A consumer brand wants a robot vacuum cleaner that also mops, with a dock at which it charges itself. The buyers are households with mixed hard floors, rugs and door sills, who want the floors done while they are out. It must find its way through several rooms by day or night, clean along walls, pass under sofas and return to its dock. Owners will empty, refill and clean it by hand, without tools for the weekly jobs.

A contract maker of small household appliances will build 300,000 a year. Its largest press takes parts up to 350 mm across, and its line is staffed by hand, with screwdrivers and simple fixtures. The factory cost should stay under 80 US dollars, dock included.

The brand supplies its stock 20 V adapter, which has a 5.5 x 2.1 mm barrel plug. The dock stands with its back against a wall.

| Need | Target or limit |
|---|---|
| Body across | at most 360 mm |
| Height | at most 110 mm |
| Robot's mass, dry | at most 4 kg |
| Dock, width x depth x height | at most 170 x 60 x 110 mm |
| Suction | 10 kPa |
| Dust | at least 340 ml |
| Water | 270 ml |
| Driving speed | 0.3 m/s |
| Rated power | 40 W |
| Run time at rated power | at least 60 min |
| Door sills | 15 mm |
| Life | one run a day for 3 years |
| Safety | IEC 60335-2-2; any light it sends out must be harmless to the eye |

# The design

**Decisions**

1. **Loads.** I budget 3.3 kg dry, so the brief's 0.27 kg of water makes 3.57 kg, or 35 N. I assume that carpet drag takes 15% of that, 5.3 N, and that a mop pressed with 3.5 N drags with half of it, 1.8 N. The wheels must push 7.1 N. One hour at 40 W needs 40 Wh. Four 18650 cells give 14.4 V x 3.2 Ah = 46 Wh.

2. **Everything heavy or wide shares one circle.** The drive wheels stand on the body's cross axis, so it turns on the spot. The brush lies between them, just ahead of the axle. Battery, main board and caster are in front; bin, tank and fan are behind. The body comes to 325 mm, so its largest mouldings fit the 350 mm press.
   - A bin drawn out through the back would need the space where the fan, pump and charging bars sit. Dust and water therefore share one cassette, which lifts out under a lid.
   - The full tank pulls the tail down. Two steel plates of 82 x 65 x 3 mm, 0.25 kg together, lie 81 mm ahead of the axle: 20 kg mm against the water's 0.27 x 55 = 15 kg mm. The 4 kg limit leaves room for them.

3. **The wheel motor must not cost brush width.** A motor inboard of the wheel on its own axle would reach in by 31 mm a side, leaving 148 mm between the motors for the brush module. I put it on the suspension pivot, 55.8 mm ahead of the axle. The module then has 203 mm between the wheel housings, and the roller is 163 mm long.
   - Three stages of 13 to 49 teeth, module 0.6, give 53.5 to 1. The motor's 3.9 mN m x 53.5 x 0.73 is 0.15 N m. Two 70 mm wheels push 2 x 0.15 / 0.035 = 8.6 N, against 7.1 needed.
   - At the 0.5 N m peak the last mesh carries 0.5 / 0.0147 = 34 N. On a 5.4 mm face that is 34 / (5.4 x 0.6 x 0.36) = 29 MPa. The second stage's 2.4 mm face would see 66 MPa there, about where acetal yields. The driver's current limit holds the peak.
   - The arm drops 28 degrees, 26 mm at the wheel. Its spring pulls about 16 N, so 16 x 26.3 / 55.8 = 7.5 N reaches the wheel. That is less than the wheel's share of the weight, so the body sits level on its upper stops.

4. **Nothing low may meet a sill square on.** The bumper's underside is 20 mm up, and the chassis nose slopes from there to 9.5 mm. Caster fork, brush guard and mop plate each have a ramp of their own.

5. **The brush follows the floor.** A fixed brush would hang clear in hollows and dig into rugs. Mine rides on a frame hinged 51 mm ahead of the roller, with 7.5 mm of float. The frame rests on the roller; skids 1.6 mm up carry it once the roller sinks in. The motor's 8 mN m x 7.65 x 0.81 gives 0.05 N m at 1,250 rpm. A ball bearing takes the drive end, a sintered bush the idle end.

6. **Air.** A 46 mm impeller at 50,000 rpm has a tip speed of 120 m/s, enough for 10 kPa, so I buy a 30 W blower with its driver. A TPE bellows joins the moving brush frame to the still cassette: its fold takes the float, so its lip lies still on the cassette while the robot runs. Air then passes the filter, the fan and a foam silencer.

7. **Seeing in the dark.** A camera needs light, and a sensor behind the front window sees only ahead. A turning laser head on the deck sees all round between three thin posts, and the height limit allows a 20 mm turret. A belt turns it at about 5 to 1, on one thin ball bearing. Three years of daily runs at 300 rpm are about 20 million turns, which would wear slip rings, so coils pass the power and light passes the data. Infrared beams from the dock are to guide it home, and a sensor on its right to follow walls; both need trials.

8. **Knocks.** The bumper moves back 4 mm. Its two switches face outward by 26 degrees, so that side knocks count too. A full push moves the plunger 4 x cos 26 - 0.2 = 3.4 mm, but 1.5 mm of side float adds 0.7. That overruns the 3.5 mm stroke, so the bumper's fingers must be cut back by at least 0.6 mm.

9. **Water.** The brief's 270 ml spread over an hour is 4.5 ml a minute. The 40 ml/min pump is therefore pulsed. It feeds four outlets above a floating mop plate.

10. **A dock that only charges.** A self-emptying dock needs a second fan and a dust bag, which fit neither the 60 mm depth nor the cost. Two sprung bronze contacts meet brass bars on the robot's tail. The plug enters at the side, since the back is against a wall. The dock's board, still drawn bare, must make the contacts live only when it senses the robot.

11. **Cables.** Leads run over the wheel housings and round the cassette well, with slack at the arms and brush frame. The top shell's leads have loops, so it can be plugged in while held 100 mm above the chassis.

**Making it**
- At 300,000 a year the housings are injection moulded. Chassis, top shell, battery cover and dock housing are PC-ABS V0 for the safety standard; visible trim is plain PC-ABS.
- Gearboxes are PA6-GF30 for stiffness. Acetal gears run against nylon ones. Both sides share the gears and the gearbox cover, which saves tools.
- Cassette: clear ABS, so levels show.
- Tyres, roller vanes and side brush arms are overmoulded.
- Axles and caster stem are headed, contacts stamped, gaskets die cut.
- Bought: motors, blower, pump, range module, battery, sensors, bearings, filter and screws.

**Assembly**
1. Chassis: sensors, switches, speaker, charging bars, water parts, caster.
2. Brush module, then wheel arms, their housings and springs.
3. Side brush motor, fan duct, fan, weights, main board.
4. Top shell with scanner, deck and keys; plug in, close, six screws from below.
5. Cassette, lid, bumper and its strip.
6. Battery and cover, side brush, mop. The dock is built apart.

**Service**
- By hand: cassette, filter, mop, brush guard, roller.
- Caster roller: prised out.
- Side brush: one screw. Battery: four screws.

**Check against the brief**

| Target | Verdict |
|---|---|
| Body across | Met, 325 mm; the soft side brush sweeps 39 mm further |
| Height | Met, 99 mm |
| Mass | Met on the budget, 3.3 kg |
| Dock | Met, 149 x 46 x 99 mm with its contacts pressed in, without the adapter's plug at the side |
| Suction | Missed at full load, when the fan is slowed to hold 40 W. Fan rated 10 kPa at full speed; at the floor to be tested |
| Dust | Met, about 365 ml ahead of the filter |
| Water | Missed when filled level, about 263 ml: 71.3 x 73.6 x 53.4 mm = 280 ml, less 7 for the finger well, 2.5 for the rest of the lid and 7 for air trapped round the filler's 2 mm collar, which needs a vent. A bulkhead well clear of the flap, 4.7 mm nearer the tank, would leave 18 ml less. Mine stands close beside the mouth, so the dust side's corners are square there for the flap to lie flat, and the flap and the cassette's mouth sit 1 mm off the middle |
| Speed | Met at 14.4 V, 82 rpm x 220 mm = 0.30 m/s; on a nearly flat pack to be worked out with the stronger drive |
| Rated power | Missed at full load: fan 30 W, roller motor 12 W, wheel motors 2 x 5 W and side brush 2 W make 54 W, so the controller holds 40 W by slowing the fan, which then falls short of 10 kPa. A blower must be found that makes it on 40 - 24 = 16 W, less what the electronics draw; whether there is one is open |
| Run time | Met with a new pack, 46 Wh / 40 W = 69 min; with an aged one to be tested, but 1,100 daily runs usually leave less than the 87% it needs, so the pack must be renewed within the three years or be larger; the brand has yet to choose |
| Sills | Missed on paper, to be tested. Half the weight on a 15 mm edge needs 17.5 N x 28.7 mm = 0.50 N m, all of the peak torque, and grip is unproven: it takes friction of 28.7 / 20 = 1.4, beyond plain rubber. The tyre's grooves run straight across, so that a sill's edge can lodge in them; staggered ones would never let it in. Motor, gears and current limit must be worked out for more torque |
| Adapter | Voltage met, 20 V against 16.8 V for a full pack. The plug's hole is 11 mm, but the jack isn't in the model yet; the brand must say whether its adapter gives 1.2 A |
| Life, safety | To be tested, the brushed motors over some 1,100 hours. The laser module is bought as class 1; the infrared LEDs' output must be worked out for the eye |
| Cost | Not costed; the charge-only dock, brushed drive motors and shared gears serve it, but it must be priced against the 80 dollars before release |

One point stays open: the wheel springs weaken as the arms drop, so a fully dropped wheel grips least; their rate must be worked out for sills.

The model below has yet to take up the new blower, the stronger wheel drive, the shorter bumper fingers, the tank's vent and the dock's jack; all hold up its release.

design.py (build123d, millimetres) builds the pieces and their assembly, and ends with product, the parts list, where each made piece names the folder of its shop programs. Its other words: bodies: what moves as one, the first standing still; joins: how the copies of a body hold; joints: a tree, each at 0 in the pose drawn; stops: copies that meet at the end of a range; couples: gears, screws, belts and cables; followers: pushed along until they touch; rolls: how it runs on the floor; springs: their two ends; cables: drawn only; order: each copy with the way it comes from, and how far; show: about six seconds of the product at work; along: threaded on before the wire is fixed; bends: pressed aside as the other moves; in_place: wound, tied or threaded where it sits; limbs: a latch, tab or flap that bends as part of its piece; yearly: how many are made in a year; spec: the ratings, loads, sizes and flows of such a product; drives: what moves each axis; tools: tool points with their payload. Part 1 of 4:

FILE: design.py
"""Robot vacuum and mop with laser scanner, parked at its charging dock. It faces -y; its left side is +x."""

from math import acos, cos, pi, radians, sin, tan

from build123d import *


DRAFT, DEEP_DRAFT = 1, 0.6
HEAVY, WALL, THIN = 3.4, 2.2, 1.6
PRESS, LAND = 0.06, 2.8  # interference of press fits, on the diameter; their length where the mould wants draft
PIN_SEAT, PIN_BORE = 1.98, 2.15  # for 2 mm steel pins: a tighter seat would crack, and nylon gears swell
CUT = Mode.SUBTRACT
SIDES = (1, -1)  # left, right
SIDE, BACK = Plane.YZ, Plane((0, 0, 0), (-1, 0, 0), (0, 1, 0))  # sketches seen from the left and from behind

# Thread-forming screws: pilot, clearance hole, boss
BIG, SMALL, TINY = 2.9, 2.2, 1.8
PILOT, CLEAR, BOSS = {BIG: 2.3, SMALL: 1.75, TINY: 1.4}, {BIG: 3.3, SMALL: 2.6}, {BIG: 6.2, SMALL: 4.8, TINY: 4.4}

# Body
BODY_R, HEIGHT = 162.5, 99
DECK_R, DECK_Z, PLATE_Z = 141.3, 79, 77
UNDER_Z, SKIRT_Z, SEAM_Z = 9.5, 20, 28
FLOOR_Z, LEDGE_Z, CEILING_Z = UNDER_Z + HEAVY, SKIRT_Z + WALL, PLATE_Z - HEAVY
PAN_R, PAN_IN_R, FENDER_Z = 150.6, 147.2, 72.4
PAN_OUT = [(0, UNDER_Z), (135, UNDER_Z), (150, 14.5), (PAN_R, SKIRT_Z)]
PAN_IN = [(0, FLOOR_Z), (134.4, FLOOR_Z), (147, 17.1), (PAN_IN_R, SKIRT_Z)]
RIM_OUT = [(153, 78.6, 4), (158.7, 74.8, 2.5)]
RIM_IN = [(152.4, 76.6), (155.7, 73.2)]
REAR_OUT_R, REAR_IN_R, REAR_Y = 162.2, 158.8, 16.5
SHELL_IN = [(143.8, CEILING_Z), (144.4, 75.7), (152, 75.3), (155.4, 73), (REAR_IN_R, SKIRT_Z)]
TOWERS = [(s * x, y) for x, y in ((72, -112), (120, 56), (90, 108)) for s in SIDES]
TOWER_Z, RIB_Z = 66, 63
SHELL_RIBS = [(4, 48, -132, -132), (42, 104, -96, -96), (42, 122, -74, -74), (42, 120, -60, -60), (42, 42, -134, -40), (62, 62, -124, -40), (88, 88, -109, -40), (120, 120, -74, -40),
              (104, 134, 44, 44), (104, 119, 76, 76), (44, 68, 124, 124), (44, 44, 116, 134), (72, 72, 100, 121)]  # x and y from and to
VENT_X, VENT_ZS = (52, 76, 100), range(38, 63, 5)

# Bumper
BUMPER_OUT_R, BUMPER_IN_R, GROOVE_R, BUMPER_END_Y, BUMPER_TRAVEL = 161.7, 158.7, 146, 12, 4
WINDOW_W, WINDOW_H, WINDOW_Z = 64, 23, 52.7
STRIP_SCREW_R, STRIP_SCREW_ANGLES, STRIP_BOSS_Z = 157.3, (18, 46, 70), 35.5
GUIDE_X, GUIDE_Y, GUIDE_D, BUMPER_FLOAT, HOLD_DOWN_ANGLE = 154, -6, 3, 1.5, 52
RETURN_X, RETURN_Z, RETURN_FRONT_Y, RETURN_BACK_Y = 27.5, 35, -154.8, -134.5
RETURN_D, RETURN_WIRE = 6, 0.45
BUMP_R, BUMP_ANGLE, BUMP_Z, BUMP_GAP, FINGER_X = 138.5, 26, 36, 0.2, 64  # the switches face outward
EYE_Y, EYE_Z, EYE_W, EYE_H = -8, 46, 16, 8  # wall sensor's window
WALL_SENSOR = (-144, 4)

# Subminiature long-stroke microswitch
SWITCH_L, SWITCH_H, SWITCH_T, SWITCH_PITCH, SWITCH_TAGS = 12.8, 6.5, 5.8, 6.5, 2.54
SWITCH_FREE, SWITCH_STROKE = 8.7, 3.5

# Deck, lid and keys
TURRET_Y, RING_R = -31, 46.5
HINGE_Y, HINGE_Z, HINGE_X, LID_OPEN = -26.5, 74, 139.9, 94
TROUGH_Y, TROUGH_Z = (-33.9, -23.4), 68.6
DECK_SCREWS = [(s * x, y) for x, y in ((52, -112), (108, -50)) for s in SIDES]
CUP_Z = 69
LID_MAGNET, MAGNET_D, MAGNET_T, MAGNET_Z = (0, 112), 6, 3, 70.7
LIFT_W, LIFT_Y, LIFT_Z = 32, (138.3, 154), 70.2  # finger cup under the lid's edge
KEY_Y, KEY_W, KEY_H = -114, 43, 14
KEY_X, KEY_SCREW_X, KEY_BOARD_Z = 10.5, 30, 68

# Scanner
CAP_D, CAP_Z, COLLAR_Z, THROAT_R, POST_W, POST_T = 72, 91, 81.5, 31.3, 4, 2.6
REAR_POST, CAP_DISC_D, SEAM = (26.2, 14.3), 66, (0.5, 0.3)  # the rear posts' inner corner; width and depth of a seam
HEAD_D, HEAD_Z, HEAD_TOP, BEAM_Z = 60, 74, 95.5, 86.3
LENSES = [(-16.5, 8.6), (16.5, 10.4)]  # x and aperture of laser and receiver
TURRET_SCREWS = [(x, y) for x in (29, -29) for y in (29, -29)]
SCAN_BASE_Z, SCAN_BEARING_Z, SCAN_MOTOR_Y, COIL_LEAD = 67, 62, -46, 5.6
COIL_DRIVER, COIL_DRIVER_Z = (17, 11, 3), SCAN_BEARING_Z - 5  # under the scanner base
BELT_Z, BELT_D, DRUM_D, PULLEY_D = 72.4, 2, 54, 9
OPTICS_Z, OPTICS_SCREWS = 78, [(18, 6), (-18, 6)]
CODE_R, CODE_Z, CODE_TEETH, GATE, GATE_Z = 23.2, 66.7, 15, (7, 4, 5), 64.2  # code ring and its light gate

# Wheel modules
TYRE_D, TYRE_W, RIM_D, WHEEL_X, LUGS = 70, 16, 62, 113, 18
AXLE_Z, AXLE_D, STUB_D = TYRE_D / 2, 3.96, 3.6
WHEEL_MODULE, PINION_TEETH, GEAR_TEETH = 0.6, 13, 49
STAGE = WHEEL_MODULE * (PINION_TEETH + GEAR_TEETH) / 2
ARM, GEAR_PINS = 3 * STAGE, [(STAGE, 0), (2 * STAGE, 0)]
PIVOT_Y, ARM_X, ARM_DROP = -ARM, 121.8, 28
GEAR_FACES, GEAR_ZS = (2, 2.4, 5.4), (2, 4.3, 7)  # by stage; the last bears 29 MPa at the wheel's peak torque
ARM_R, NOSE_R, ARM_SPLIT, ARM_W = 17.6, 12.5, 9, 14.4
ARM_SCREWS = [(ARM + 14.6, 14.6), (ARM + 14.6, -14.6), (-8, 0)]
SLEEVE_D, SLEEVE_L, TRUNNION_D = 28.6, 20.3, 6
LEVER, LEVER_W, LEVER_LEAN = 29.5, 4.2, ARM_DROP / 2
SPRING_X, PULL_Z, PULL_BACK_Y, PULL_D, PULL_WIRE = 129.3, 61.3, 22, 6, 0.8
HOUSING_X, HOUSING_Y, HOUSING_Z, ROOF_Z = (101.5, 139.2), (-72.5, 38.6), 22.5, 55.2
HOUSING_SCREWS = [(112, 43.5), (143.6, 26), (102, -77.5)]
DROP_SWITCH, DROP_FINGER = (110.4, -68.9, 14.5), 19.6

# Main brush
ROLLER_Y, ROLLER_D, CORE_D, ROLLER_X, VANE_TWIST = -16, 38, 18, (-82.5, 80.5), 50
ROLLER_Z = ROLLER_D / 2
CHAMBER_R, FRAME_Z, FRAME_X = 20.3, 6.5, (-89.8, 86)
FLOAT_Y, FLOAT_Z, FLOAT_X, FLOAT_PIN, FLOAT_UP, FLOAT_DOWN = -67, 24, 75, 5, 5, 3.5
GUARD_Z, GUARD_NOSE, SKID_Z, BAY_Y = 4.5, (-31.2, 10.3), 1.6, -48.9
SADDLE_X, SADDLE_SCREW_Y, SADDLE_Z = 78.8, -76, 26.7
BRUSH_MODULE, BRUSH_TEETH, TRAIN_ANGLE = 0.7, (14, 48, 13, 29), 72  # pinion, idler's wheel and pinion, coupling
IDLER_AT = BRUSH_MODULE * (BRUSH_TEETH[2] + BRUSH_TEETH[3]) / 2
MOTOR_AT = IDLER_AT + BRUSH_MODULE * (BRUSH_TEETH[0] + BRUSH_TEETH[1]) / 2
CASE_SPLIT, CASE_W = 8, 12.8
CASE_SCREWS = [(23.8, -7), (-23.8, -7)]
COVER_SCREWS = [(-16.5, 22), (-5.4, 37)]
LATCH_XS, LATCH_Y, LATCH_Z = (58, -58), 23.8, 17
COMB_X, COMB_PEG_X, COMB_Y = 46, 40, 22.8
MOUTH_W, MOUTH_H, MOUTH_Z = 44, 20, 44
FLANGE_X, FLANGE_Y, FLANGE_Z, FLANGE_LAP, GROOVE_Z = 38, (12.3, 13.9), (SKIRT_Z, CEILING_Z - 0.6), 3, 58  # the suction boot's flange and its grooves
END_CAP, END_CAP_X, POCKET_END_X, DRIVE_SQUARE, ROLLER_SWING = 14, -86, -95.8, 5.4, 9
FELT = (18, 8.1, 1.5)

# Side brush
SWEEP = (-90, -96)
SWEEP_Z, SWEEP_SCREWS, SWEEP_EAR_Z = 16, [(0, 20.5), (4, -20)], 24
HUB_Z = (8.6, 13)
SWEEP_ARMS = [[(7, 232, 4.5), (26, 234, 9), (38, 229, 5.4)], [(7, 318, 4.5), (17, 309, 4.5), (27, 304, 5)]]  # radius, angle, width; the long arm is a paddle
TUFTS = [[(32, 232, 3, 5.5), (46, 226.5, 3.6, 2.8), (59, 217, 5.5, 1), (70, 202, 10, 0.7)],
         [(21, 306.5, 3, 7.2), (38, 301, 3.8, 4.8), (54, 299.5, 6, 1.6), (68, 302, 14, 0.7)]]  # radius, angle, width, height; as the floor bends them

# Caster
CASTER_Y, TRAIL, CASTER_D, CASTER_W = -121, 5, 22, 22
FORK_R, FORK_FOOT, FORK_CHIN = 17.5, 5.2, 11.8
FORK_Z, STEM_D, STEM_BOSS_Z, THRUST_R, CASTER_PIN = 24.2, 4, 42, 3.2, (3, 26)
CLIP = (7, 3.2, 0.6)  # DIN 6799: outside, groove, thickness

# Battery, boards and sensors
PACK, PACK_Y, PACK_Z = (134, 38, 20), -78, 12.3
HATCH_SCREWS, HATCH_SCREW_Z = [(s * 50, y) for y in (-102, -54.5) for s in SIDES], 11.3
PACK_PLUG, PLUG_REACH_X, PLUG_REACH_Y, PACK_LEAD_X = (51, -84), (34, 67.4), (-97.2, -71), -20
WEIGHT, WEIGHT_AT, WEIGHT_T, WEIGHT_HOLE = (82, 65, 4), (-8, -80.7), 3, 3.5
WEIGHT_SCREWS = [(s * 26, y) for y in (-106.5, -54.6) for s in SIDES]
BOARD_T, BOARD_Z, MAIN_NOSE_Y = 1.6, 46, -143
BOARD_SCREWS = [(s * x, y) for x, y in ((58, -66), (40, -120)) for s in SIDES]
CLIFFS = [(141, 17.5), (141, -17.5), (142, 54), (142, -54)]  # radius, angle from the front
SPEAKER, SPEAKER_D, SPEAKER_Z = (89, -94), 28, 17
BIN_SENSOR, BIN_LEAD_X = (-70, 42), -79
HOMING_Z, HOMING_PORT, HOMING_SCREWS, RECEIVER_X = 63, (16, 5), [(22.5, 147), (-22.5, 147)], 4  # the rear beacon receivers; the front ones stand as far apart

# Cassette, air and water
BIN_X, BIN_Y, BIN_Z, BIN_WALL, BULKHEAD_X = 98.6, (16.2, 94), (19.6, 74.8), 1.8, 24
CATCH_X, CATCH_W, CATCH_Y, CATCH_Z, CATCH_ROOT, CATCH_BARB, CATCH_SWING = 51, 14, 99.6, 65, 46, 0.9, 5
FLAP, FLAP_X, FLAP_T, FLAP_TOP, FLAP_OPEN = (46, 30, 2), -1, 1, 62, 70  # off the middle with its mouth, clear of the bulkhead
FILTER_Y = (76, 87)
OUTLET_X, OUTLET_Z = (-38, 23), (23.5, 33)
DOOR_SNAP_X, DOOR_SNAP_Z, DOOR_LUG, DOOR_TAB = -48, 63, 1.15, (8, 26)
FILL, FILL_D, FILL_TAB, GRIP_Y, GRIP = (CATCH_X, 43), 14, (10, 22), 71, (28, 22, 9)
FAN_Y, FAN_Z, FAN_R, DUCT_Y, DUCT_Z = 125.5, 37.1, 30, 95.5, 35
DUCT_SCREWS = [(26, 124), (-32.5, 122)]
FAN_EAR_R, FAN_EAR_ANGLES, FAN_POST_Z, FAN_SLEEVE = 36.5, (-25, 20, 160), 40, (3.8, 3, 3.4)
FAN_SEAL = (38, 30, 3)
BIN_SEAL = [(OUTLET_X[1] - OUTLET_X[0] + 2 * x, OUTLET_Z[1] - OUTLET_Z[0] + 2 * z, r) for x, z, r in ((5, 3.5, 3), (0, 0, 2))]
FOAM_X, FOAM_Y, FOAM_Z = -62, (98.5, 119.5), (SKIRT_Z, 64)
FOAM = (FOAM_Y[1] - FOAM_Y[0], FOAM_Z[1] - FOAM_Z[0], 1)
RAIL_Y, NOZZLES = 62, [(72, 1.6), (24, 1.2), (-24, 1.2), (-72, 1.6)]  # x, bore
TUBE_XS, TUBE_Y, TUBE_Z, TAP_Y = (57, 69), (80, 101), 15.6, 73
PUMP, PUMP_SCREW_X, PUMP_EAR_Z = (63, 110), 16.5, 22
MOP_Y, PAD_T, MOP_FACE_Z, MOP_FLOAT, MOP_CATCH_Z, TAPE_T = 48, 4, 6.4, 1.5, 17, 1
MOP_HOOKS, MOP_PEGS, MOP_PEG_D = [(s * x, y) for x, y in ((112, 72), (52, 124)) for s in SIDES], [(48, 91), (-48, 91)], 3.6
MOP_SPRING_D, MOP_WIRE, MOP_SEAT_Z = 5, 0.35, 15

# Charging and dock
BAR_X, BAR_W, BAR_Y, BAR_Z, BAR_SCREW_Y, STRIP_T = 12, 18, 161.6, 34.5, 154, 0.3
PANEL_W = 2 * BAR_X + BAR_W + 4
DOCK_W, DOCK_D, DOCK_H, DOCK_Y, FACE_W = 149, 43, 99, 186, 102
DOCK_BASE_T, DOCK_BOARD_Z, DOCK_POSTS, DOCK_TOWER = 4, 50, [(30, 4), (-30, 4), (47, -3)], (46, 12)
FEET, FOOT_D, FOOT_H, SOLE_Z = [(s * x, y) for x, y in ((46, -15.5), (34, 15.5)) for s in SIDES], 8, 2.2, 1
BEACON_X, BEACON_Y, HOOD_H, HOOD_SCREWS = 6, 7.5, 10, [(13, 9), (-13, 9)]
LEAF_W, LEAF_Z, LEAF_SCREW_Y, LEAF_FOOT, LEAF_RISE, LEAF_TIP, LEAF_R = 8, 10, 179, 12, 21, 8, 1.5
LEAF_HEEL, LEAF_BENDS = 4, (63, 60)


def polar(r, angle, about=(0, 0)):
    return about[0] + r * cos(radians(angle)), about[1] + r * sin(radians(angle))


def swung(point, about, angle):
    """Where a point comes to when it turns about another."""
    v = Vector(point[0] - about[0], point[1] - about[1]).rotate(Axis.Z, angle)
    return about[0] + v.X, about[1] + v.Y


def shifted(spots, by):
    return [(x + by[0], y + by[1]) for x, y in spots]


def both(*spots):
    """The spots and their mirror images across the centre line."""
    return [(s * x, y) for x, y in spots for s in SIDES]


STRIP_SCREWS = both(*[polar(STRIP_SCREW_R, a - 90) for a in STRIP_SCREW_ANGLES])
FAN_EARS = [polar(FAN_EAR_R, a) for a in FAN_EAR_ANGLES]
WEIGHT_HOLES = shifted(WEIGHT_SCREWS, (-WEIGHT_AT[0], -WEIGHT_AT[1]))
PUMP_SCREWS = shifted(both((PUMP_SCREW_X, 0)), PUMP)
IDLER, BRUSH_MOTOR = polar(IDLER_AT, TRAIN_ANGLE), polar(MOTOR_AT, TRAIN_ANGLE)
BRUSH_MOTOR_SCREWS = [polar(8, TRAIN_ANGLE + a, BRUSH_MOTOR) for a in (90, -90)]


# Sketches
def rect(x0, x1, y0, y1, r=0):
    with BuildSketch() as sketch:
        with Locations(((x0 + x1) / 2, (y0 + y1) / 2)):
            RectangleRounded(abs(x1 - x0), abs(y1 - y0), r) if r else Rectangle(abs(x1 - x0), abs(y1 - y0))
    return sketch.sketch


def plates(w, h, *spots, r=0):
    with BuildSketch() as sketch:
        with Locations(*spots or [(0, 0)]):
            RectangleRounded(w, h, r) if r else Rectangle(w, h)
    return sketch.sketch


def tile(w, h, r):
    return plates(w, h, r=r)


def discs(d, *spots):
    with BuildSketch() as sketch:
        with Locations(*spots or [(0, 0)]):
            Circle(d / 2)
    return sketch.sketch


def slot(w, h, *spots):
    with BuildSketch() as sketch:
        with Locations(*spots or [(0, 0)]):
            SlotOverall(max(w, h), min(w, h), rotation=90 * (h > w))
    return sketch.sketch


def figure(*corners):
    """A polygon; a corner with a third number is rounded to that radius."""
    if sum(a[0] * b[1] - b[0] * a[1] for a, b in zip(corners, corners[1:] + corners[:1])) < 0:
        corners = corners[::-1]
    with BuildSketch() as sketch:
        Polygon(*[c[:2] for c in corners], align=None)
        for x, y, r in (c for c in corners if len(c) > 2):
            fillet(sketch.vertices().sort_by_distance((x, y, 0))[0], r)
    return sketch.sketch


def wrap(*circles):
    """The outline that a taut band takes round circles (x, y, r), given anticlockwise."""
    spans = []
    for a, b in zip(circles, circles[1:] + circles[:1]):
        way = Vector(b[0] - a[0], b[1] - a[1])
        out = way.normalized().rotate(Axis.Z, -acos((a[2] - b[2]) / way.length) * 180 / pi)
        spans.append((Vector(a[:2]) + out * a[2], Vector(b[:2]) + out * b[2]))
    with BuildSketch() as sketch:
        with BuildLine():
            for (p, q), (following, _) in zip(spans, spans[1:] + spans[:1]):
                Line(p, q)
                TangentArc(q, following, tangent=q - p)
        make_face()
    return sketch.sketch


def ear(spot, toward, r=2.8):
    """A lug for a screw, which reaches in toward a centre."""
    inward = (Vector(toward) - Vector(spot)).normalized() * 5
    return wrap((*spot, r), (spot[0] + inward.X, spot[1] + inward.Y, r))


def teeth(module, count, shift):
    """Involute spur teeth of 20 degrees, one of them on +x, thinned for backlash."""
    pressure, pitch = radians(20), module * count / 2
    base, tip, root = pitch * cos(pressure), pitch + module * (1 + shift), pitch - module * (1.25 - shift)
    involute = lambda a: tan(a) - a
    half = lambda r: ((pi / 2 + 2 * shift * tan(pressure) - 0.09) / count + involute(pressure) - involute(acos(min(base / r, 1)))) * 180 / pi
    flank = (root, (max(root, base) + tip) / 2, tip) if root > base else (base, (base + tip) / 2, tip)
    tooth = [Edge.make_three_point_arc(*[polar(r, s * half(r)) for r in flank]) for s in SIDES]
    tooth += [Edge.make_line(polar(tip, -half(tip)), polar(tip, half(tip))), Edge.make_line(polar(root, half(root)), polar(root, 360 / count - half(root)))]
    tooth += [Edge.make_line(polar(root, s * half(root)), polar(base, s * half(base))) for s in SIDES if root < base]
    return Face(Wire([edge.rotate(Axis.Z, k * 360 / count) for k in range(count) for edge in tooth]))


# Features
def prism(outline, start, end, draft=0, on=Plane.XY):
    """An outline extruded from one level to another; it narrows by the draft as it goes."""
    with BuildPart() as feature:
        extrude(outline, abs(end - start), dir=(0, 0, 1), taper=draft)
        if end < start:
            mirror(about=Plane.XY, mode=Mode.REPLACE)
    return on.offset(start).location * feature.part


def revolved(*corners):
    """A profile (radius, height) turned about z."""
    with BuildPart() as feature:
        revolve(Plane.XZ * figure(*corners), Axis.Z)
    return feature.part


def pad(outline, start, end, draft=DRAFT, on=Plane.XY):
    add(prism(outline, start, end, draft, on))


def pocket(outline, start, end, draft=DRAFT, on=Plane.XY):
    add(prism(outline, start, end, draft, on), mode=CUT)


def keep(solid):
    add(solid, mode=Mode.INTERSECT)


def holes(d, spots, start, end, on=Plane.XY):
    pocket(discs(d, *spots), start, end, 0, on)


def bosses(size, spots, root, tip):
    pad(discs(BOSS[size] + 2 * abs(tip - root) * tan(radians(DEEP_DRAFT)), *spots), root, tip, DEEP_DRAFT)


def pilots(size, spots, mouth, end, on=Plane.XY):
    pocket(discs(PILOT[size] + 0.08, *spots), mouth, end, 0.5, on)


def bearing_seat(d, mouth, floor):
    """A moulded seat: a tapered lead-in, then a short land that grips."""
    return revolved((0, floor), ((d - PRESS) / 2, floor), ((d - PRESS) / 2, floor + LAND), (d / 2 + 0.15, mouth), (0, mouth))


HOOK_WINDOW = (-5.3, 5.3, -0.12, 1.3)  # under the barb of a hook 10 wide
HOOK_RAMP, RAMP_FOOT = 1.1, 0.12  # the ramp starts this far below its ledge


def hook(width, root, catch, thick=1.3, barb=0.8, ramp=0):
    """A snap arm that stands on the y axis at height root; its barb points to +y and bears from height catch. With a ramp, a pull lets it go."""
    way = 1 if catch > root else -1
    crest = catch + ramp * way
    side = figure((-0.12, root), (0, catch), (barb, crest), (barb, crest + 0.5 * way), (-0.3, crest + 2.6 * way), (0.1 - thick, crest + 2.6 * way), (-thick - 0.2, root))
    with BuildPart() as arm:
        pad(side, -width, width, 0, SIDE)
        keep(prism(plates(width, 8), root, crest + 3 * way, DRAFT))
    return arm.part


# Chassis
def cliff_place(r, angle):
    return Location((*polar(r, angle - 90), 0), (0, 0, angle))


def hatch_outline(margin):
    """The battery cover's plate and its ears."""
    w, d = PACK[0] / 2 + 2.5 + margin, PACK[1] / 2 + 2 + margin
    return rect(-w, w, PACK_Y - d, PACK_Y + d, 2), slot(6.6 + 2 * margin, 54.1 + 2 * margin, *both((HATCH_SCREWS[0][0], (HATCH_SCREWS[0][1] + HATCH_SCREWS[2][1]) / 2)))


def duct_outline(margin):
    front = DUCT_Y + 4 - margin
    return wrap((OUTLET_X[0] + 2, front + 2 + margin, 2 + margin), (OUTLET_X[1] - 2, front + 2 + margin, 2 + margin), (0, FAN_Y, 17 + margin))


POCKET_Z = PACK_Z + PACK[2] + 0.5
SHELF_Z = POCKET_Z + 3.2
CHASSIS_POSTS = [  # places, top, depth of the pilot holes
    (both(*HOUSING_SCREWS), HOUSING_Z, 7.9),
    (both((SADDLE_X, SADDLE_SCREW_Y)), SADDLE_Z, 9),
    (shifted(SWEEP_SCREWS, SWEEP), SWEEP_EAR_Z, 9),
    (WEIGHT_SCREWS, SHELF_Z, 9),
    (BOARD_SCREWS[2:], BOARD_Z, 9),
    (shifted(FAN_EARS, (0, FAN_Y)), FAN_POST_Z, 9),
    (DUCT_SCREWS, SKIRT_Z, 8.2),
    (PUMP_SCREWS, PUMP_EAR_Z, 9),
    ([WALL_SENSOR], EYE_Z - 4, 9),
]
WELL_Z, ROOT_Z = FORK_Z + 5, UNDER_Z + 1


def fender():
    """The wall that rises from the pan's rim, with gaps for what must pass it."""
    lean = (FENDER_Z - SKIRT_Z) * tan(radians(DEEP_DRAFT))
    gaps = [(rect(-35, 35, -BODY_R, 0), RETURN_Z - 4.5), (plates(14, 40, *both((FINGER_X, -135))), BUMP_Z - 0.5), (rect(-BODY_R, 0, EYE_Y - 9, WALL_SENSOR[1] + 5), EYE_Z - 5),
            (rect(-112, 44, 90, BODY_R), BAR_Z - 1.5), (plates(40, 42, *both((138, -61))), SKIRT_Z), (plates(40, 28, *both((148, 31))), SKIRT_Z)]
    with BuildPart() as wall:
        add(revolved((PAN_IN_R, SKIRT_Z), (PAN_R, SKIRT_Z), (PAN_R - lean, FENDER_Z), (PAN_IN_R + lean, FENDER_Z)))
        for outline, sill in gaps:
            pocket(outline, FENDER_Z, sill, DEEP_DRAFT)
    return wall.part


def pan_room():
    return revolved(*PAN_IN, (PAN_IN_R, DECK_Z), (0, DECK_Z))


def flange_edges(margin):
    """The boot flange's tapered edges, or the grooves in which they sit."""
    return prism(plates(FLANGE_LAP + 1 + 2 * margin, 2.4 + 2 * margin, *both((FLANGE_X - (FLANGE_LAP + 1) / 2, sum(FLANGE_Y) / 2))), GROOVE_Z, FLANGE_Z[0], 0.5)


def under_grooves():
    """The room for the brush guard as it rises."""
    return prism(plates(14, 6, *both((FLANGE_X, FLANGE_Y[0] - 3))), UNDER_Z, FLANGE_Z[0] - 1.2, 3)


def cassette_well():
    """Walls and seats for the cassette, with gaps for boot, hooks, catch, duct, tubes and a lead; ribs tie it to the rim."""
    front, rear = BIN_Y
    with BuildPart() as well:
        pad(rect(-101.3, 101.3, front - 3.6, rear + 3.6, 7), ROOT_Z, CEILING_Z - 0.3, 0.5)
        add([Rot(0, 0, 90 - s * a) * prism(rect(105, PAN_IN_R + 1.5, -1.2, 1.2), ROOT_Z, 32.5, DEEP_DRAFT) for a in (40, 51, 65) for s in SIDES])
        add(prism(plates(7, 5, *both((FLANGE_X - 0.5, FLANGE_Y[0]))), ROOT_Z, GROOVE_Z, 0.5) - under_grooves())
        pocket(rect(-BIN_X - 0.75, BIN_X + 0.75, front - 0.7, rear + 0.7, 5.5), CEILING_Z, ROOT_Z, 0.5)
        pocket(plates(2 * FLANGE_X + 3, 14, (0, front - 2)), CEILING_Z, GROOVE_Z)
        pocket(plates(2 * (FLANGE_X - FLANGE_LAP), 14, (0, front - 2)), GROOVE_Z, FLANGE_Z[0], 0.5)
        add(flange_edges(0.1), mode=CUT)
        pocket(rect(DOOR_SNAP_X - 8.5, 0, front - 6, rear + 6), CEILING_Z, DOOR_SNAP_Z - 5)
        pocket(plates(CATCH_W + 4, 12, (CATCH_X, rear + 1)), CEILING_Z, CATCH_ROOT - 7)
        pad(plates(2.4, 3, *both((60, front - 1.05))), ROOT_Z, 30, DEEP_DRAFT)  # hold the cassette against its gasket
        pad(plates(3, 2.4, *both((BIN_X + 1.15, 38), (BIN_X + 1.15, TAP_Y))), ROOT_Z, 30, DEEP_DRAFT)  # steer its valve into the socket
        for x0, x1 in ((OUTLET_X[0] - 8.5, OUTLET_X[1] + 8.5), (TUBE_XS[0] - 5, TUBE_XS[1] + 5), (BIN_LEAD_X - 4, BIN_LEAD_X + 5)):
            pocket(rect(x0, x1, rear - 4, rear + 7), CEILING_Z, ROOT_Z)
        pad(plates(2.2, rear - front + 2, *both((88, (front + rear) / 2))), ROOT_Z, BIN_Z[0])
        pad(plates(2.2, 36, *[(x, front + 17) for x in (-44, 0, 44)]), ROOT_Z, BIN_Z[0])
        pad(rect(-88, 88, 29, 31.2), ROOT_Z, BIN_Z[0])
    return well.part


def air_way():
    """The lower half of the fan duct, the cradle of the exhaust foam, and the wall toward the pump."""
    with BuildPart() as walls:
        pad(duct_outline(2.4), ROOT_Z, SKIRT_Z)
        pocket(duct_outline(0), SKIRT_Z, ROOT_Z)
        pad(plates(2.4, 14, *[(FOAM_X + s * 6.2, sum(FOAM_Y) / 2) for s in SIDES]), ROOT_Z, DUCT_Z, DEEP_DRAFT)
        pad(plates(12, 2.2, *[(FOAM_X, sum(FOAM_Y) / 2 + s * 4) for s in SIDES]), ROOT_Z, FOAM_Z[0])
        pad(rect(38.6, 41.8, BIN_Y[1] + 2, 132), ROOT_Z, RIB_Z, DEEP_DRAFT)
    return walls.part


def side_stands():
    """What stands on the chassis' left side, and mirrored on its right."""
    inner, outer = HOUSING_X
    stop_y, stop_z = swung((FLOAT_Y + 15, FLOAT_Z - 3), (FLOAT_Y, FLOAT_Z), -FLOAT_DOWN)
    with BuildPart() as stands:
        # wheel bay, with saddles for the arm's trunnions
        pad(rect(inner - 0.4, outer + 0.2, -45, HOUSING_Y[1] + 0.2), ROOT_Z, HOUSING_Z)
        pad(rect(outer - 2.2, outer + 0.2, PIVOT_Y - 3.3, -44), ROOT_Z, HOUSING_Z)
        pad(plates(1.9, 6.2, (outer - 1, PIVOT_Y)), HOUSING_Z, AXLE_Z - 2.4)
        pad(plates(2.4, SLEEVE_D - 0.2, (inner + 1, PIVOT_Y)), ROOT_Z, AXLE_Z - 8)
        holes(SLEEVE_D, [(PIVOT_Y, AXLE_Z)], inner - 1, inner + 3, SIDE)
        holes(TRUNNION_D + 0.3, [(PIVOT_Y, AXLE_Z)], outer - 3, outer + 1, SIDE)
        # saddle and drop stop of the brush frame
        pad(plates(3.4, 13, (SADDLE_X, FLOAT_Y - 1)), ROOT_Z, SADDLE_Z)
        pocket(wrap((FLOAT_Y, FLOAT_Z, FLOAT_PIN / 2 + 0.15), (FLOAT_Y, FLOAT_Z + 10, FLOAT_PIN / 2 + 0.4)), SADDLE_X - 3, SADDLE_X + 3, 0, SIDE)
        pad(plates(4, 2, (FLOAT_X, stop_y - 0.85)), ROOT_Z, stop_z)
        # cradle of the bumper's spring, stand of its switch, and a rib
        pad(plates(11, 2.6, (RETURN_X, RETURN_BACK_Y + 1.1)), ROOT_Z, RETURN_Z + 3.5, DEEP_DRAFT)
        pad(plates(2.2, 6, *[(RETURN_X + s * 4.2, RETURN_BACK_Y - 1.5) for s in SIDES]), ROOT_Z, RETURN_Z + 2.5, DEEP_DRAFT)
        pad(plates(2, 6, (RETURN_X, RETURN_BACK_Y - 1.5)), ROOT_Z, RETURN_Z - RETURN_D / 2 - 0.2, DEEP_DRAFT)
        add(SWITCHES[2] * prism(plates(SWITCH_L, 3.4), ROOT_Z - BUMP_Z, 0, DEEP_DRAFT))
        pad(plates(2.4, 40, (54.5, -118.5)), ROOT_Z, 30, DEEP_DRAFT)
        # catches and spring seat of the mop, and cliff sensor pockets
        pad(plates(15.4, 7.6, *shifted(MOP_HOOKS[::2], (0, -0.9))), ROOT_Z, MOP_CATCH_Z)
        pad(discs(MOP_SPRING_D + 4.4, MOP_PEGS[0]), ROOT_Z, MOP_CATCH_Z)
        add([cliff_place(*at) * prism(plates(20.4, 11.4, r=1.5), ROOT_Z, LEDGE_Z, DRAFT) for at in CLIFFS[::2]])
        keep(prism(discs(2 * PAN_R + 0.2), 0, DECK_Z, DEEP_DRAFT))
        mirror(about=Plane.YZ)
    return stands.part


def front_stands():
    """Battery pocket, bulkhead, caster well, side brush dish, speaker seat, and the fin between the front beacon receivers."""
    with BuildPart() as stands:
        for outline in hatch_outline(2.8):
            pad(outline, ROOT_Z, PACK_Z + 2.8, 0)
        pad(plates(PACK[0] + 7.6, PACK[1] + 7.2, (0, PACK_Y), r=3), ROOT_Z, SHELF_Z)
        pad(rect(-69, 69, BAY_Y - 3.5, BAY_Y - 0.3), ROOT_Z, 56, DEEP_DRAFT)
        pocket(plates(WEIGHT[0] + 2, WEIGHT[1] + 2, WEIGHT_AT), 56, SHELF_Z)
        pad(plates(2.4, 8, *shifted(WEIGHT_SCREWS[:2], (0, 3.5))), ROOT_Z, SHELF_Z, DEEP_DRAFT)  # tie the weights' front posts to the pocket
        pad(rect(-1.3, 1.3, 0.4 - PAN_R, MAIN_NOSE_Y - 0.4), ROOT_Z, 60, DEEP_DRAFT)
        bosses(SMALL, HATCH_SCREWS, ROOT_Z, PACK_Z + 8)
        bosses(BIG, BOARD_SCREWS[:2], POCKET_Z + 1, BOARD_Z)
        pad(discs(2 * FORK_R + 7.6, (0, CASTER_Y)), ROOT_Z, WELL_Z + WALL)
        pad(plates(20, 4, (0, CASTER_Y + FORK_R + 2)), ROOT_Z, WELL_Z + WALL)
        pad(discs(10, (0, CASTER_Y)), WELL_Z, STEM_BOSS_Z)
        add(Pos(SWEEP) * revolved((0, ROOT_Z), (20.5, ROOT_Z), (16, SWEEP_Z), (0, SWEEP_Z)))
        pad(discs(SPEAKER_D + 4, SPEAKER), ROOT_Z, SPEAKER_Z + 3)
    return stands.part


def wheel_openings():
    inner, outer = HOUSING_X
    spans = ((inner + 2, outer - 1.9, -43, HOUSING_Y[1] - 1.8), (ARM_X - 1, outer - 2.3, PIVOT_Y - 3.2, -40))
    return [prism(rect(s * x0, s * x1, y0, y1), UNDER_Z - 1, HOUSING_Z + 1, DRAFT) for x0, x1, y0, y1 in spans for s in SIDES]


def bumper_tabs():
    """They hold the bumper strip down; the rear two also guide it."""
    guides = [rect(s * (PAN_R - 2), s * 156.2, GUIDE_Y - 6, GUIDE_Y + 12) for s in SIDES]
    return guides + [Rot(0, 0, s * HOLD_DOWN_ANGLE) * rect(-4, 4, -155.4, 2 - PAN_R) for s in SIDES]


def guide_notch(s):
    """The springs hold the strip's peg in its front corner; a push from the side drives the peg back along the slanted flank."""
    r = GUIDE_D / 2
    corner, inner = r * tan(radians(22.5)), r + BUMPER_FLOAT
    spots = ((5, -r), (-corner, -r), (-inner, inner - corner - r), (-inner, BUMPER_TRAVEL + r), (5, BUMPER_TRAVEL + r))
    return figure(*[(s * (GUIDE_X + x), GUIDE_Y + y) for x, y in spots])


def pack_lead_groove():
    return prism(rect(PACK_LEAD_X - 4, PLUG_REACH_X[0] + 0.5, PACK_PLUG[1] - 5.5, PACK_PLUG[1] + 5.5), POCKET_Z, POCKET_Z + 1.4, 3)


def sill_ramp(depth):
    """What lies ahead of the slope on which the nose climbs a sill, or of a face this much behind it."""
    run = (SKIRT_Z - UNDER_Z) / tan(radians(50))
    nose, foot = depth + 0.3 - PAN_R, depth + 0.3 - PAN_R + run
    return prism(figure((nose, SKIRT_Z), (foot, UNDER_Z), (-BODY_R, UNDER_Z), (-BODY_R, SKIRT_Z)), -80, 80, 0, SIDE)


SWITCHES = [Pos(s * DROP_SWITCH[0], *DROP_SWITCH[1:]) for s in SIDES] + [Location((*polar(BUMP_R, s * BUMP_ANGLE - 90), BUMP_Z), (0, 0, s * BUMP_ANGLE + 180)) for s in SIDES]
SWITCH_PEG, SWITCH_SCREW = both((-SWITCH_PITCH / 2, 0))


def make_chassis():
    with BuildPart() as chassis:
        pad(discs(2 * PAN_R + 4), UNDER_Z, SKIRT_Z, 0)
        add(pan_room() - sill_ramp(3.9), mode=CUT)
        add(fender())
        # rear flange, charging panel, bumper guides
        add(prism(discs(2 * REAR_IN_R - 0.8), SKIRT_Z, LEDGE_Z).cut(prism(discs(2 * PAN_R - 2), 0, DECK_Z), prism(rect(-BODY_R, BODY_R, -BODY_R, REAR_Y), 0, DECK_Z)))
        pad(rect(-PANEL_W / 2, PANEL_W / 2, BAR_Y - 4.4, BAR_Y - STRIP_T), SKIRT_Z, BAR_Z - 1.2)
        bosses(SMALL, both((BAR_X, BAR_SCREW_Y)), SKIRT_Z + 1, BAR_Z)
        pilots(SMALL, both((BAR_X, BAR_SCREW_Y)), BAR_Z, LEDGE_Z)
        add([prism(tab, LEDGE_Z + 0.2, LEDGE_Z + 2.4) for tab in bumper_tabs()])
        add([prism(guide_notch(s), LEDGE_Z, LEDGE_Z + 3) for s in SIDES], mode=CUT)
        # seats of the switches, screw towers and posts
        pad(plates(SWITCH_L, 3.4, *both(DROP_SWITCH[:2])), ROOT_Z, DROP_SWITCH[2])
        for at in SWITCHES:
            bosses(TINY, [tuple((at * Pos(SWITCH_SCREW)).position)[:2]], ROOT_Z, at.position.Z)
            add(at * prism(discs(1.9, SWITCH_PEG), 0, 4, 0.5))
        pad(discs(11.4, *TOWERS), ROOT_Z, TOWER_Z + 2, DEEP_DRAFT)
        for spots, top, _ in CHASSIS_POSTS:
            bosses(BIG, spots, ROOT_Z, top)
        pad(rect(-PAN_IN_R - 1.5, WALL_SENSOR[0], WALL_SENSOR[1] - 3, WALL_SENSOR[1] + 3), ROOT_Z, EYE_Z - 5, DEEP_DRAFT)  # ties the sensor's post to the fender
        add([cassette_well(), air_way(), side_stands(), front_stands()])
        add([revolved((0, 0), *PAN_OUT, (BODY_R, SKIRT_Z), (BODY_R, 0)), sill_ramp(0)], mode=CUT)
        # all that opens upward
        pocket(discs(34, SWEEP), FENDER_Z, SWEEP_Z, DEEP_DRAFT)
        pocket(discs(8.8, *shifted(SWEEP_SCREWS[1:], SWEEP)), FENDER_Z, SWEEP_EAR_Z, DEEP_DRAFT)
        pocket(rect(*PLUG_REACH_X, *PLUG_REACH_Y, 2), SHELF_Z, POCKET_Z)  # two fingers reach the pack's plug through the hatch
        add([at * prism(discs(PILOT[TINY] + 0.08, SWITCH_SCREW), 0, UNDER_Z - DROP_SWITCH[2], 0.5) for at in SWITCHES], mode=CUT)
        add([prism(discs(PILOT[BIG] + 0.08, *spots), top, top - depth, 0.5) for spots, top, depth in CHASSIS_POSTS], mode=CUT)
        pilots(BIG, BOARD_SCREWS[:2], BOARD_Z, POCKET_Z + 3)
        holes(SPEAKER_D + 0.2, [SPEAKER], SPEAKER_Z, SPEAKER_Z + 4)
        add(Pos(SPEAKER) * prism(discs(SPEAKER_D - 3), SPEAKER_Z, UNDER_Z, DRAFT) & pan_room(), mode=CUT)
        # all that opens downward
        add(wheel_openings(), mode=CUT)
        pocket(rect(POCKET_END_X - 1.4, 100.7, BAY_Y, ROLLER_Y + 28.3, 1), UNDER_Z, FLOOR_Z)
        for outline in hatch_outline(0.3):
            pocket(outline, UNDER_Z, PACK_Z, 0)
        pocket(plates(PACK[0] + 1.6, PACK[1] + 1.2, (0, PACK_Y), r=1), PACK_Z, POCKET_Z, DEEP_DRAFT)
        add(pack_lead_groove(), mode=CUT)
        pilots(SMALL, HATCH_SCREWS, PACK_Z, PACK_Z + 6.5)
        pocket(discs(2 * FORK_R + 3.2, (0, CASTER_Y)), UNDER_Z, WELL_Z)
        pocket(discs(STEM_D + 0.4, (0, CASTER_Y)), WELL_Z, STEM_BOSS_Z, 0.5)
        add(Pos(SWEEP) * revolved((0, UNDER_Z - 1), (19, UNDER_Z - 1), (14.8, SWEEP_Z - WALL), (6.15, SWEEP_Z - WALL), (6.15, SWEEP_Z), (0, SWEEP_Z)), mode=CUT)
        add([cliff_place(*at) * prism(plates(17, 8, r=0.5), UNDER_Z - 1, SKIRT_Z, DRAFT) for at in CLIFFS], mode=CUT)
        add([cliff_place(*at) * prism(plates(14.2, 7.2), SKIRT_Z - 1, LEDGE_Z + 1) for at in CLIFFS], mode=CUT)
        pocket(plates(11.4, 3.6, *shifted(MOP_HOOKS, (0, -1.55))), UNDER_Z, MOP_CATCH_Z)
        pocket(discs(MOP_SPRING_D + 0.9, *MOP_PEGS), UNDER_Z, MOP_SEAT_Z)
        holes(MOP_PEG_D + 0.3, MOP_PEGS, MOP_SEAT_Z, MOP_CATCH_Z)
        pocket(discs(7.8, *TOWERS), UNDER_Z, TOWER_Z, DEEP_DRAFT)
        holes(CLEAR[BIG], TOWERS, TOWER_Z - 1, TOWER_Z + 3)
        add([prism(discs(3.8, *spots), UNDER_Z, top - 10.6, DEEP_DRAFT) for spots, top, _ in CHASSIS_POSTS if top > SEAM_Z], mode=CUT)
        # sound slots and water outlets
        pocket(slot(3, 15, *shifted([(x, 0) for x in (-7.5, -2.5, 2.5, 7.5)], SPEAKER)), UNDER_Z - 1, SPEAKER_Z)
        pad(slot(2 * NOZZLES[0][0] + 4.2, 3.2, (0, RAIL_Y)), FLOOR_Z, FLOOR_Z + 0.8)  # locates the outlet rail
        add([prism(discs(bore, (x, RAIL_Y)), UNDER_Z, FLOOR_Z + 1) for x, bore in NOZZLES], mode=CUT)
    return chassis.part


def make_battery_cover():
    with BuildPart() as cover:
        for outline in hatch_outline(0):
            pad(outline, UNDER_Z, PACK_Z, 0)
        holes(CLEAR[SMALL], HATCH_SCREWS, UNDER_Z, PACK_Z)
        holes(4.6, HATCH_SCREWS, UNDER_Z, HATCH_SCREW_Z)
    return cover.part


def make_caster_weight():
    """Two of these keep the caster on the floor when the tank is full."""
    with BuildPart() as weight:
        pad(tile(*WEIGHT), 0, WEIGHT_T, 0)
        holes(WEIGHT_HOLE, WEIGHT_HOLES, 0, WEIGHT_T)
    return weight.part


# Top shell, deck, lid, keys
def shell_front():
    """What the bumper takes of the shell's wall."""
    return prism(rect(-200, 200, -200, REAR_Y + 0.6), DECK_Z + 1, SKIRT_Z - 1, DEEP_DRAFT)


def thumb_cup():
    """The barb of the cassette's catch hooks under its floor."""
    return prism(plates(CATCH_W + 14, 16.4, (CATCH_X, CATCH_Y + 8.15)), CEILING_Z + 1, CATCH_Z + 0.15, DRAFT)


def make_top_shell():
    turret_screws = shifted(TURRET_SCREWS, (0, TURRET_Y))
    with BuildPart() as shell:
        add(revolved((DECK_R - 1, CEILING_Z), (DECK_R - 1, PLATE_Z), (DECK_R + 0.6, PLATE_Z), (DECK_R + 0.7, DECK_Z), *RIM_OUT, (REAR_OUT_R, SKIRT_Z), *SHELL_IN[::-1]))
        add(shell_front(), mode=CUT)
        add(revolved((0, CEILING_Z), (147.5, CEILING_Z), (147.5, 76.5), (DECK_R + 0.2, PLATE_Z), (0, PLATE_Z)) & prism(rect(-200, 200, -200, REAR_Y + 2), 0, HEIGHT))
        pad(discs(2 * DECK_R), CEILING_Z, PLATE_Z, 0)
        # ribs, and a skirt that laps the fender
        add([prism(plates(x1 - x0 + 2.2, y1 - y0 + 2.2, *both(((x0 + x1) / 2, (y0 + y1) / 2))), CEILING_Z, RIB_Z, DEEP_DRAFT) for x0, x1, y0, y1 in SHELL_RIBS])
        add(revolved((143.9, CEILING_Z), (144.1, RIB_Z), (146.3, RIB_Z), (146.5, CEILING_Z)) & prism(rect(-200, 200, -200, -84), CEILING_Z, 0, DEEP_DRAFT))
        # troughs for the lid's front edge, ending in the hinge lugs
        for s in SIDES:
            pad(rect(s * (RING_R - 2), s * (HINGE_X + 1.8), TROUGH_Y[0] - 1.8, TROUGH_Y[1] + THIN), CEILING_Z + 1, TROUGH_Z - 1.8)
            pad(rect(s * HINGE_X, s * (HINGE_X + 4.6), HINGE_Y - 2.4, HINGE_Y + 2.4), CEILING_Z + 1, HINGE_Z - 2.6)
            pocket(rect(s * (RING_R - 0.2), s * HINGE_X, *TROUGH_Y), PLATE_Z, TROUGH_Z)
            holes(PIN_SEAT, [(HINGE_Y, HINGE_Z)], s * (HINGE_X - 1), s * (HINGE_X + 9), SIDE)
        # steps that take the open lid's front edge, and keepers over the anchors of the wheel springs
        edge_y, _ = swung((TURRET_Y, PLATE_Z), (HINGE_Y, HINGE_Z), LID_OPEN)
        add([prism(rect(s * (RING_R - 1), s * (HINGE_X + 1), edge_y, TROUGH_Y[1] + 0.5), TROUGH_Z, TROUGH_Z + THIN, DRAFT) for s in SIDES])
        pad(plates(2.2, 8, *both((SPRING_X, PULL_BACK_Y + 1.7))), CEILING_Z + 1, PULL_Z + 3.8)
        # cups for the bosses of deck and guard; bosses for chassis and key board
        pad(discs(10.2, *turret_screws, *DECK_SCREWS), CEILING_Z + 1, CUP_Z)
        pocket(discs(7, *turret_screws, *DECK_SCREWS), PLATE_Z, CUP_Z + THIN)
        holes(CLEAR[BIG], turret_screws, CUP_Z, PLATE_Z)
        holes(CLEAR[SMALL], DECK_SCREWS, CUP_Z, PLATE_Z)
        bosses(BIG, TOWERS, CEILING_Z + 1, TOWER_Z + 2)
        pilots(BIG, TOWERS, TOWER_Z + 2, PLATE_Z - 0.9)
        bosses(SMALL, both((KEY_SCREW_X, KEY_Y)), CEILING_Z + 1, KEY_BOARD_Z + BOARD_T)
        pilots(SMALL, both((KEY_SCREW_X, KEY_Y)), KEY_BOARD_Z + BOARD_T, PLATE_Z - 1.4)
        # upper stop of the brush frame
        stop_y, stop_z = swung((ROLLER_Y + BRUSH_MOTOR[0], ROLLER_Z + BRUSH_MOTOR[1]), (FLOAT_Y, FLOAT_Z), FLOAT_UP)
        pad(plates(8, 2, (FRAME_X[1] + 4, stop_y)), CEILING_Z + 1, stop_z + 14)
        # cups for the thumb on the cassette's catch, the lid's magnet and the finger that lifts the lid; bosses of the rear receiver
        add(thumb_cup())
        pocket(rect(CATCH_X - CATCH_W / 2 - 5, CATCH_X + CATCH_W / 2 + 5, BIN_Y[1] - 4, CATCH_Y + 14.4, 3), PLATE_Z, CATCH_Z + 2)
        pad(discs(MAGNET_D + 4.4, LID_MAGNET), CEILING_Z + 1, MAGNET_Z - 1.5)
        pad(discs(MAGNET_D + 8.4, LID_MAGNET), CEILING_Z + 1, MAGNET_Z + 1.2)
        pocket(discs(MAGNET_D + 4.6, LID_MAGNET), PLATE_Z, MAGNET_Z + MAGNET_T)
        holes(MAGNET_D + 0.1, [LID_MAGNET], MAGNET_Z, PLATE_Z)
        pad(rect(-LIFT_W / 2 - 1.9, LIFT_W / 2 + 1.9, LIFT_Y[0] - 1.8, LIFT_Y[1] + 2.3), PLATE_Z - 1, LIFT_Z - 1.8)
        pocket(rect(-LIFT_W / 2, LIFT_W / 2, *LIFT_Y, 3), DECK_Z, LIFT_Z)
        bosses(SMALL, HOMING_SCREWS, PLATE_Z - 1, HOMING_Z + 2)
        pilots(SMALL, HOMING_SCREWS, HOMING_Z + 2, CEILING_Z - 1)
        # openings for scanner, keys and cassette
        holes(HEAD_D + 4, [(0, TURRET_Y)], CEILING_Z, PLATE_Z)
        pocket(wrap((0, TURRET_Y, HEAD_D / 2), (0, TURRET_Y + SCAN_MOTOR_Y, 8)), CEILING_Z, BELT_Z + 2.7, 0)  # clears belt and pulley
        pocket(slot(KEY_W + 1, KEY_H + 1, (0, KEY_Y)), CEILING_Z, PLATE_Z, 0)
        pocket(rect(-BIN_X - 0.9, BIN_X + 0.9, BIN_Y[0] - 0.9, BIN_Y[1] + 0.9, 5.5), PLATE_Z, CEILING_Z)
        pocket(rect(DOOR_SNAP_X - 8.3, DOOR_SNAP_X + 8.3, BIN_Y[0] - 3.7, BIN_Y[1] + 3.7, 1), PLATE_Z, CEILING_Z)
        pocket(plates(2 * DOOR_TAB[0] + 2, DOOR_TAB[1] + 2, (-BIN_X, sum(BIN_Y) / 2), r=4), PLATE_Z, CEILING_Z)
        # rear receiver's port, charging panel's gap, exhaust grilles
        pocket(slot(*HOMING_PORT, (0, HOMING_Z)), BODY_R - 2, LIFT_Y[1], DRAFT, BACK)
        pocket(plates(PANEL_W + 1, 12, (0, REAR_IN_R)), SKIRT_Z, BAR_Z + 1.2)
        for x in VENT_X:
            face = (REAR_OUT_R ** 2 - x ** 2) ** 0.5
            add(prism(slot(20, 2.8, *[(s * x, z) for z in VENT_ZS for s in SIDES]), face + 9, face - 17, DRAFT, BACK) - prism(discs(300), 0, HEIGHT), mode=CUT)
    return shell.part

def make_deck():
    edge = TURRET_Y - 0.9
    with BuildPart() as deck:
        pad(discs(2 * DECK_R), PLATE_Z, DECK_Z, 0)
        chamfer(deck.edges().group_by(Axis.Z)[-1], 0.4)
        pocket(figure((edge - 0.9, PLATE_Z), (edge, DECK_Z - 0.8), (edge, DECK_Z), (BODY_R, DECK_Z), (BODY_R, PLATE_Z)), -BODY_R, BODY_R, 0, SIDE)
        holes(2 * RING_R + 0.4, [(0, TURRET_Y)], PLATE_Z, DECK_Z)
        pocket(slot(KEY_W + 0.6, KEY_H + 0.6, (0, KEY_Y)), PLATE_Z, DECK_Z, 0)
        bosses(SMALL, DECK_SCREWS, PLATE_Z, CUP_Z + THIN)
        pilots(SMALL, DECK_SCREWS, CUP_Z + THIN, PLATE_Z)
    return deck.part


def make_lid():
    with BuildPart() as lid:
        pad(discs(2 * DECK_R), PLATE_Z, DECK_Z, 0)
        chamfer(lid.edges().group_by(Axis.Z)[-1], 0.4)
        pocket(rect(-BODY_R, BODY_R, -BODY_R, TURRET_Y), PLATE_Z, DECK_Z, 0)
        holes(2 * RING_R + 2.3, [(0, TURRET_Y)], PLATE_Z, DECK_Z)
        for s in SIDES:  # hinge knuckles
            pad(figure((HINGE_Y - 2.5, PLATE_Z), (HINGE_Y - 2.35, HINGE_Z - 2.4, 2.2), (HINGE_Y + 2.35, HINGE_Z - 2.4, 2.2), (HINGE_Y + 2.5, PLATE_Z)), s * (HINGE_X - 8.5), s * (HINGE_X - 0.4), 0, SIDE)
            holes(2.2, [(HINGE_Y, HINGE_Z)], s * (HINGE_X - 9), s * HINGE_X, SIDE)
        pad(discs(MAGNET_D + 2.6, LID_MAGNET), PLATE_Z, PLATE_Z - MAGNET_T)
        holes(MAGNET_D + 0.1, [LID_MAGNET], PLATE_Z - MAGNET_T, PLATE_Z)
    return lid.part


def make_key_mat():
    base = KEY_BOARD_Z + BOARD_T
    with BuildPart() as mat:
        pad(slot(KEY_W + 9, KEY_H + 9), base, CEILING_Z, 0)
        pocket(slot(KEY_W + 5, KEY_H + 5), base, CEILING_Z - 1, 0)
        pad(slot(KEY_W, KEY_H), CEILING_Z, DECK_Z)
        pocket(plates(1.2, KEY_H + 1), DECK_Z, DECK_Z - 1)
        pad(discs(3, *both((KEY_X, 0))), CEILING_Z - 1, base + 2.75)
        pocket(slot(1.6, 6), CEILING_Z - 1, DECK_Z, 0.5)  # the lamp shines through
    return mat.part


# Bumper
def bumper_wall(depth):
    """All that lies further than depth under the bumper's outer face."""
    lean = (BUMPER_OUT_R - RIM_OUT[1][0]) / (RIM_OUT[1][1] - SEAM_Z)
    return revolved((0, SEAM_Z), (BUMPER_OUT_R - depth, SEAM_Z), (BUMPER_OUT_R - depth - lean * 42, SEAM_Z + 42), (0, SEAM_Z + 42))


def bumper_rear():
    return prism(rect(-200, 200, BUMPER_END_Y - 0.55, 200), DECK_Z + 1, SKIRT_Z - 1, DEEP_DRAFT)


def make_bumper():
    with BuildPart() as bumper:
        add(revolved((GROOVE_R, PLATE_Z), (GROOVE_R + 0.1, DECK_Z, 0.5), *RIM_OUT, (BUMPER_OUT_R, SEAM_Z), (BUMPER_IN_R, SEAM_Z), *RIM_IN[::-1]))
        add(bumper_rear(), mode=CUT)
        pocket(slot(WINDOW_W, WINDOW_H, (0, WINDOW_Z)), -150, -BODY_R, 0, BACK)
        pocket(slot(EYE_W, EYE_H, (EYE_Y, EYE_Z)), -150, -BODY_R, 0, SIDE)
        # screw bosses, spring seats and switch fingers
        pad(discs(BOSS[SMALL] + 0.2, *STRIP_SCREWS), STRIP_BOSS_Z, SEAM_Z)
        pilots(SMALL, STRIP_SCREWS, SEAM_Z, STRIP_BOSS_Z - 1.2)
        add(prism(discs(RETURN_D + 1, *both((RETURN_X, RETURN_Z))), -158.5, RETURN_FRONT_Y, 0, BACK) & bumper_wall(1))
        pad(discs(RETURN_D - 1.6, *both((RETURN_X, RETURN_Z))), RETURN_FRONT_Y, RETURN_FRONT_Y + 5, 3, BACK)
        fingers = prism(plates(8.4, 3, *both((FINGER_X, BUMP_Z + SWITCH_T / 2))), -150, -125, DRAFT, BACK)
        add((fingers & bumper_wall(1)) - prism(discs(2 * (BUMP_R + SWITCH_FREE + BUMP_GAP)), 0, DECK_Z))
    return bumper.part


def pane(w, h, spot, on):
    """A window that lies flush in the bumper, with a flange behind the wall."""
    wall = BUMPER_OUT_R - BUMPER_IN_R
    with BuildPart() as window:
        pad(slot(w - 0.3, h - 0.3, spot), -145, -BODY_R - 1, 0, on)
        keep(bumper_wall(0))
        add(prism(slot(w + 4, h + 4, spot), -145, -BODY_R - 1, 0, on) & bumper_wall(wall + 0.02))
        add(bumper_wall(wall + 1.3), mode=CUT)
        add(prism(slot(w - 4, h - 4, spot), -145, -BODY_R - 1, 0, on) & bumper_wall(2), mode=CUT)
    return window.part


def make_front_window():
    return pane(WINDOW_W, WINDOW_H, (0, WINDOW_Z), BACK)


def make_side_window():
    return pane(EYE_W, EYE_H, (EYE_Y, EYE_Z), SIDE)


def make_bumper_strip():
    with BuildPart() as strip:
        add(revolved((145, SKIRT_Z), (160.4, SKIRT_Z, 1), (BODY_R, 24), (BODY_R - 0.3, 26.8), (BUMPER_OUT_R - 0.6, 27.3), (BUMPER_OUT_R - 0.65, SEAM_Z),
                     (BUMPER_IN_R + 0.1, SEAM_Z), (BUMPER_IN_R - 0.1, LEDGE_Z), (145, LEDGE_Z)))
        pad(discs(BOSS[SMALL] + 0.2, *STRIP_SCREWS), LEDGE_Z, SEAM_Z)
        reach = ((0, -BUMPER_TRAVEL), (BUMPER_FLOAT, -BUMPER_FLOAT), (BUMPER_FLOAT, REAR_Y), (-BUMPER_FLOAT, REAR_Y), (-BUMPER_FLOAT, -BUMPER_FLOAT))
        pocket(wrap(*[(x, y, PAN_R + 0.2) for x, y in reach]), SKIRT_Z, LEDGE_Z, 0)  # the pegs end the travel; 0.2 later this edge takes a knock
        add(bumper_rear(), mode=CUT)
        pocket(discs(CLEAR[SMALL] + 0.1, *STRIP_SCREWS), SKIRT_Z, SEAM_Z, 0.5)
        pad(discs(GUIDE_D, *both((GUIDE_X, GUIDE_Y))), LEDGE_Z, LEDGE_Z + 3, 0)
    return strip.part


# Scanner; the origin is on the floor under its axis
def make_turret_guard():
    with BuildPart() as guard:
        add(revolved((THROAT_R + 0.4, PLATE_Z), (RING_R, PLATE_Z), (RING_R, DECK_Z), (36.8, DECK_Z + 0.1), (36.4, COLLAR_Z - 0.9, 0.8), (THROAT_R + POST_T, COLLAR_Z), (THROAT_R + POST_T, CAP_Z + 0.2),
                     (CAP_D / 2, CAP_Z + 0.5), (CAP_D / 2 - 0.2, HEIGHT, 1.4), (0, HEIGHT), (0, HEIGHT - 2), (THROAT_R, HEIGHT - 2)))
        lane = lambda start, end: rect(start, end, COLLAR_Z + 0.1, CAP_Z + 0.1, 1.6)  # three windows between thin posts
        add([prism(lane(-CAP_D, REAR_POST[1]), 0, s * CAP_D, 0, SIDE) & prism(lane(-s * POST_W / 2, -s * CAP_D), -CAP_D, CAP_D, 0, BACK) for s in SIDES], mode=CUT)
        pocket(lane(-REAR_POST[0], REAR_POST[0]), 0, CAP_D, 0, BACK)
        pocket(discs(CAP_DISC_D + 2 * SEAM[0]).cut(discs(CAP_DISC_D)), HEIGHT, HEIGHT - SEAM[1], 0)  # seam round the cap's top disc
        bosses(BIG, TURRET_SCREWS, PLATE_Z, CUP_Z + THIN)
        pilots(BIG, TURRET_SCREWS, CUP_Z + THIN, PLATE_Z + 0.6)
    return guard.part


def make_scanner_base():
    top = SCAN_BASE_Z + 2
    with BuildPart() as base:
        pad(wrap((29, 29, 5), (-29, 29, 5), (-29, -29, 5), (0, SCAN_MOTOR_Y, 14), (29, -29, 5)), SCAN_BASE_Z, top, 0)
        pad(discs(36.4), SCAN_BASE_Z, SCAN_BEARING_Z - 2)
        add(Pos(0, 0, CODE_Z - 2.1) * ring(2 * CODE_R + 6.4, 2 * CODE_R - 6.4, top - CODE_Z + 1.1))  # trough for the code ring, and a well for its gate
        pad(plates(GATE[0] + 5.4, GATE[1] + 3.8, (-CODE_R + 0.6, 0)), SCAN_BASE_Z, GATE_Z - THIN)
        add(Pos(0, 0, CODE_Z - 0.5) * ring(2 * CODE_R + 3.2, 2 * CODE_R - 3.2, 4), mode=CUT)
        pocket(plates(GATE[0] + 0.5, GATE[1] + 0.5, (-CODE_R, 0)), top, GATE_Z)
        holes(2.6, [(-CODE_R, 0)], GATE_Z - THIN, GATE_Z)
        pocket(discs(32.4), top, SCAN_BEARING_Z)  # the 6804 bearing is bonded in
        pocket(discs(28), SCAN_BEARING_Z, SCAN_BEARING_Z - 0.6, 3)
        pad(discs(8), SCAN_BEARING_Z - 0.6, top - 1, 0.5)  # carries the fixed coil
        pocket(discs(5), SCAN_BEARING_Z - 2, top, 0.5)
        pocket(discs(2.2, (-COIL_LEAD, 0)), SCAN_BEARING_Z - 2, SCAN_BEARING_Z - 0.6, 2)
        holes(CLEAR[BIG], TURRET_SCREWS, SCAN_BASE_Z, top)
        holes(6.2, [(0, SCAN_MOTOR_Y)], SCAN_BASE_Z, top)
        holes(2.3, both((8.5, SCAN_MOTOR_Y)), SCAN_BASE_Z, top)
    return base.part
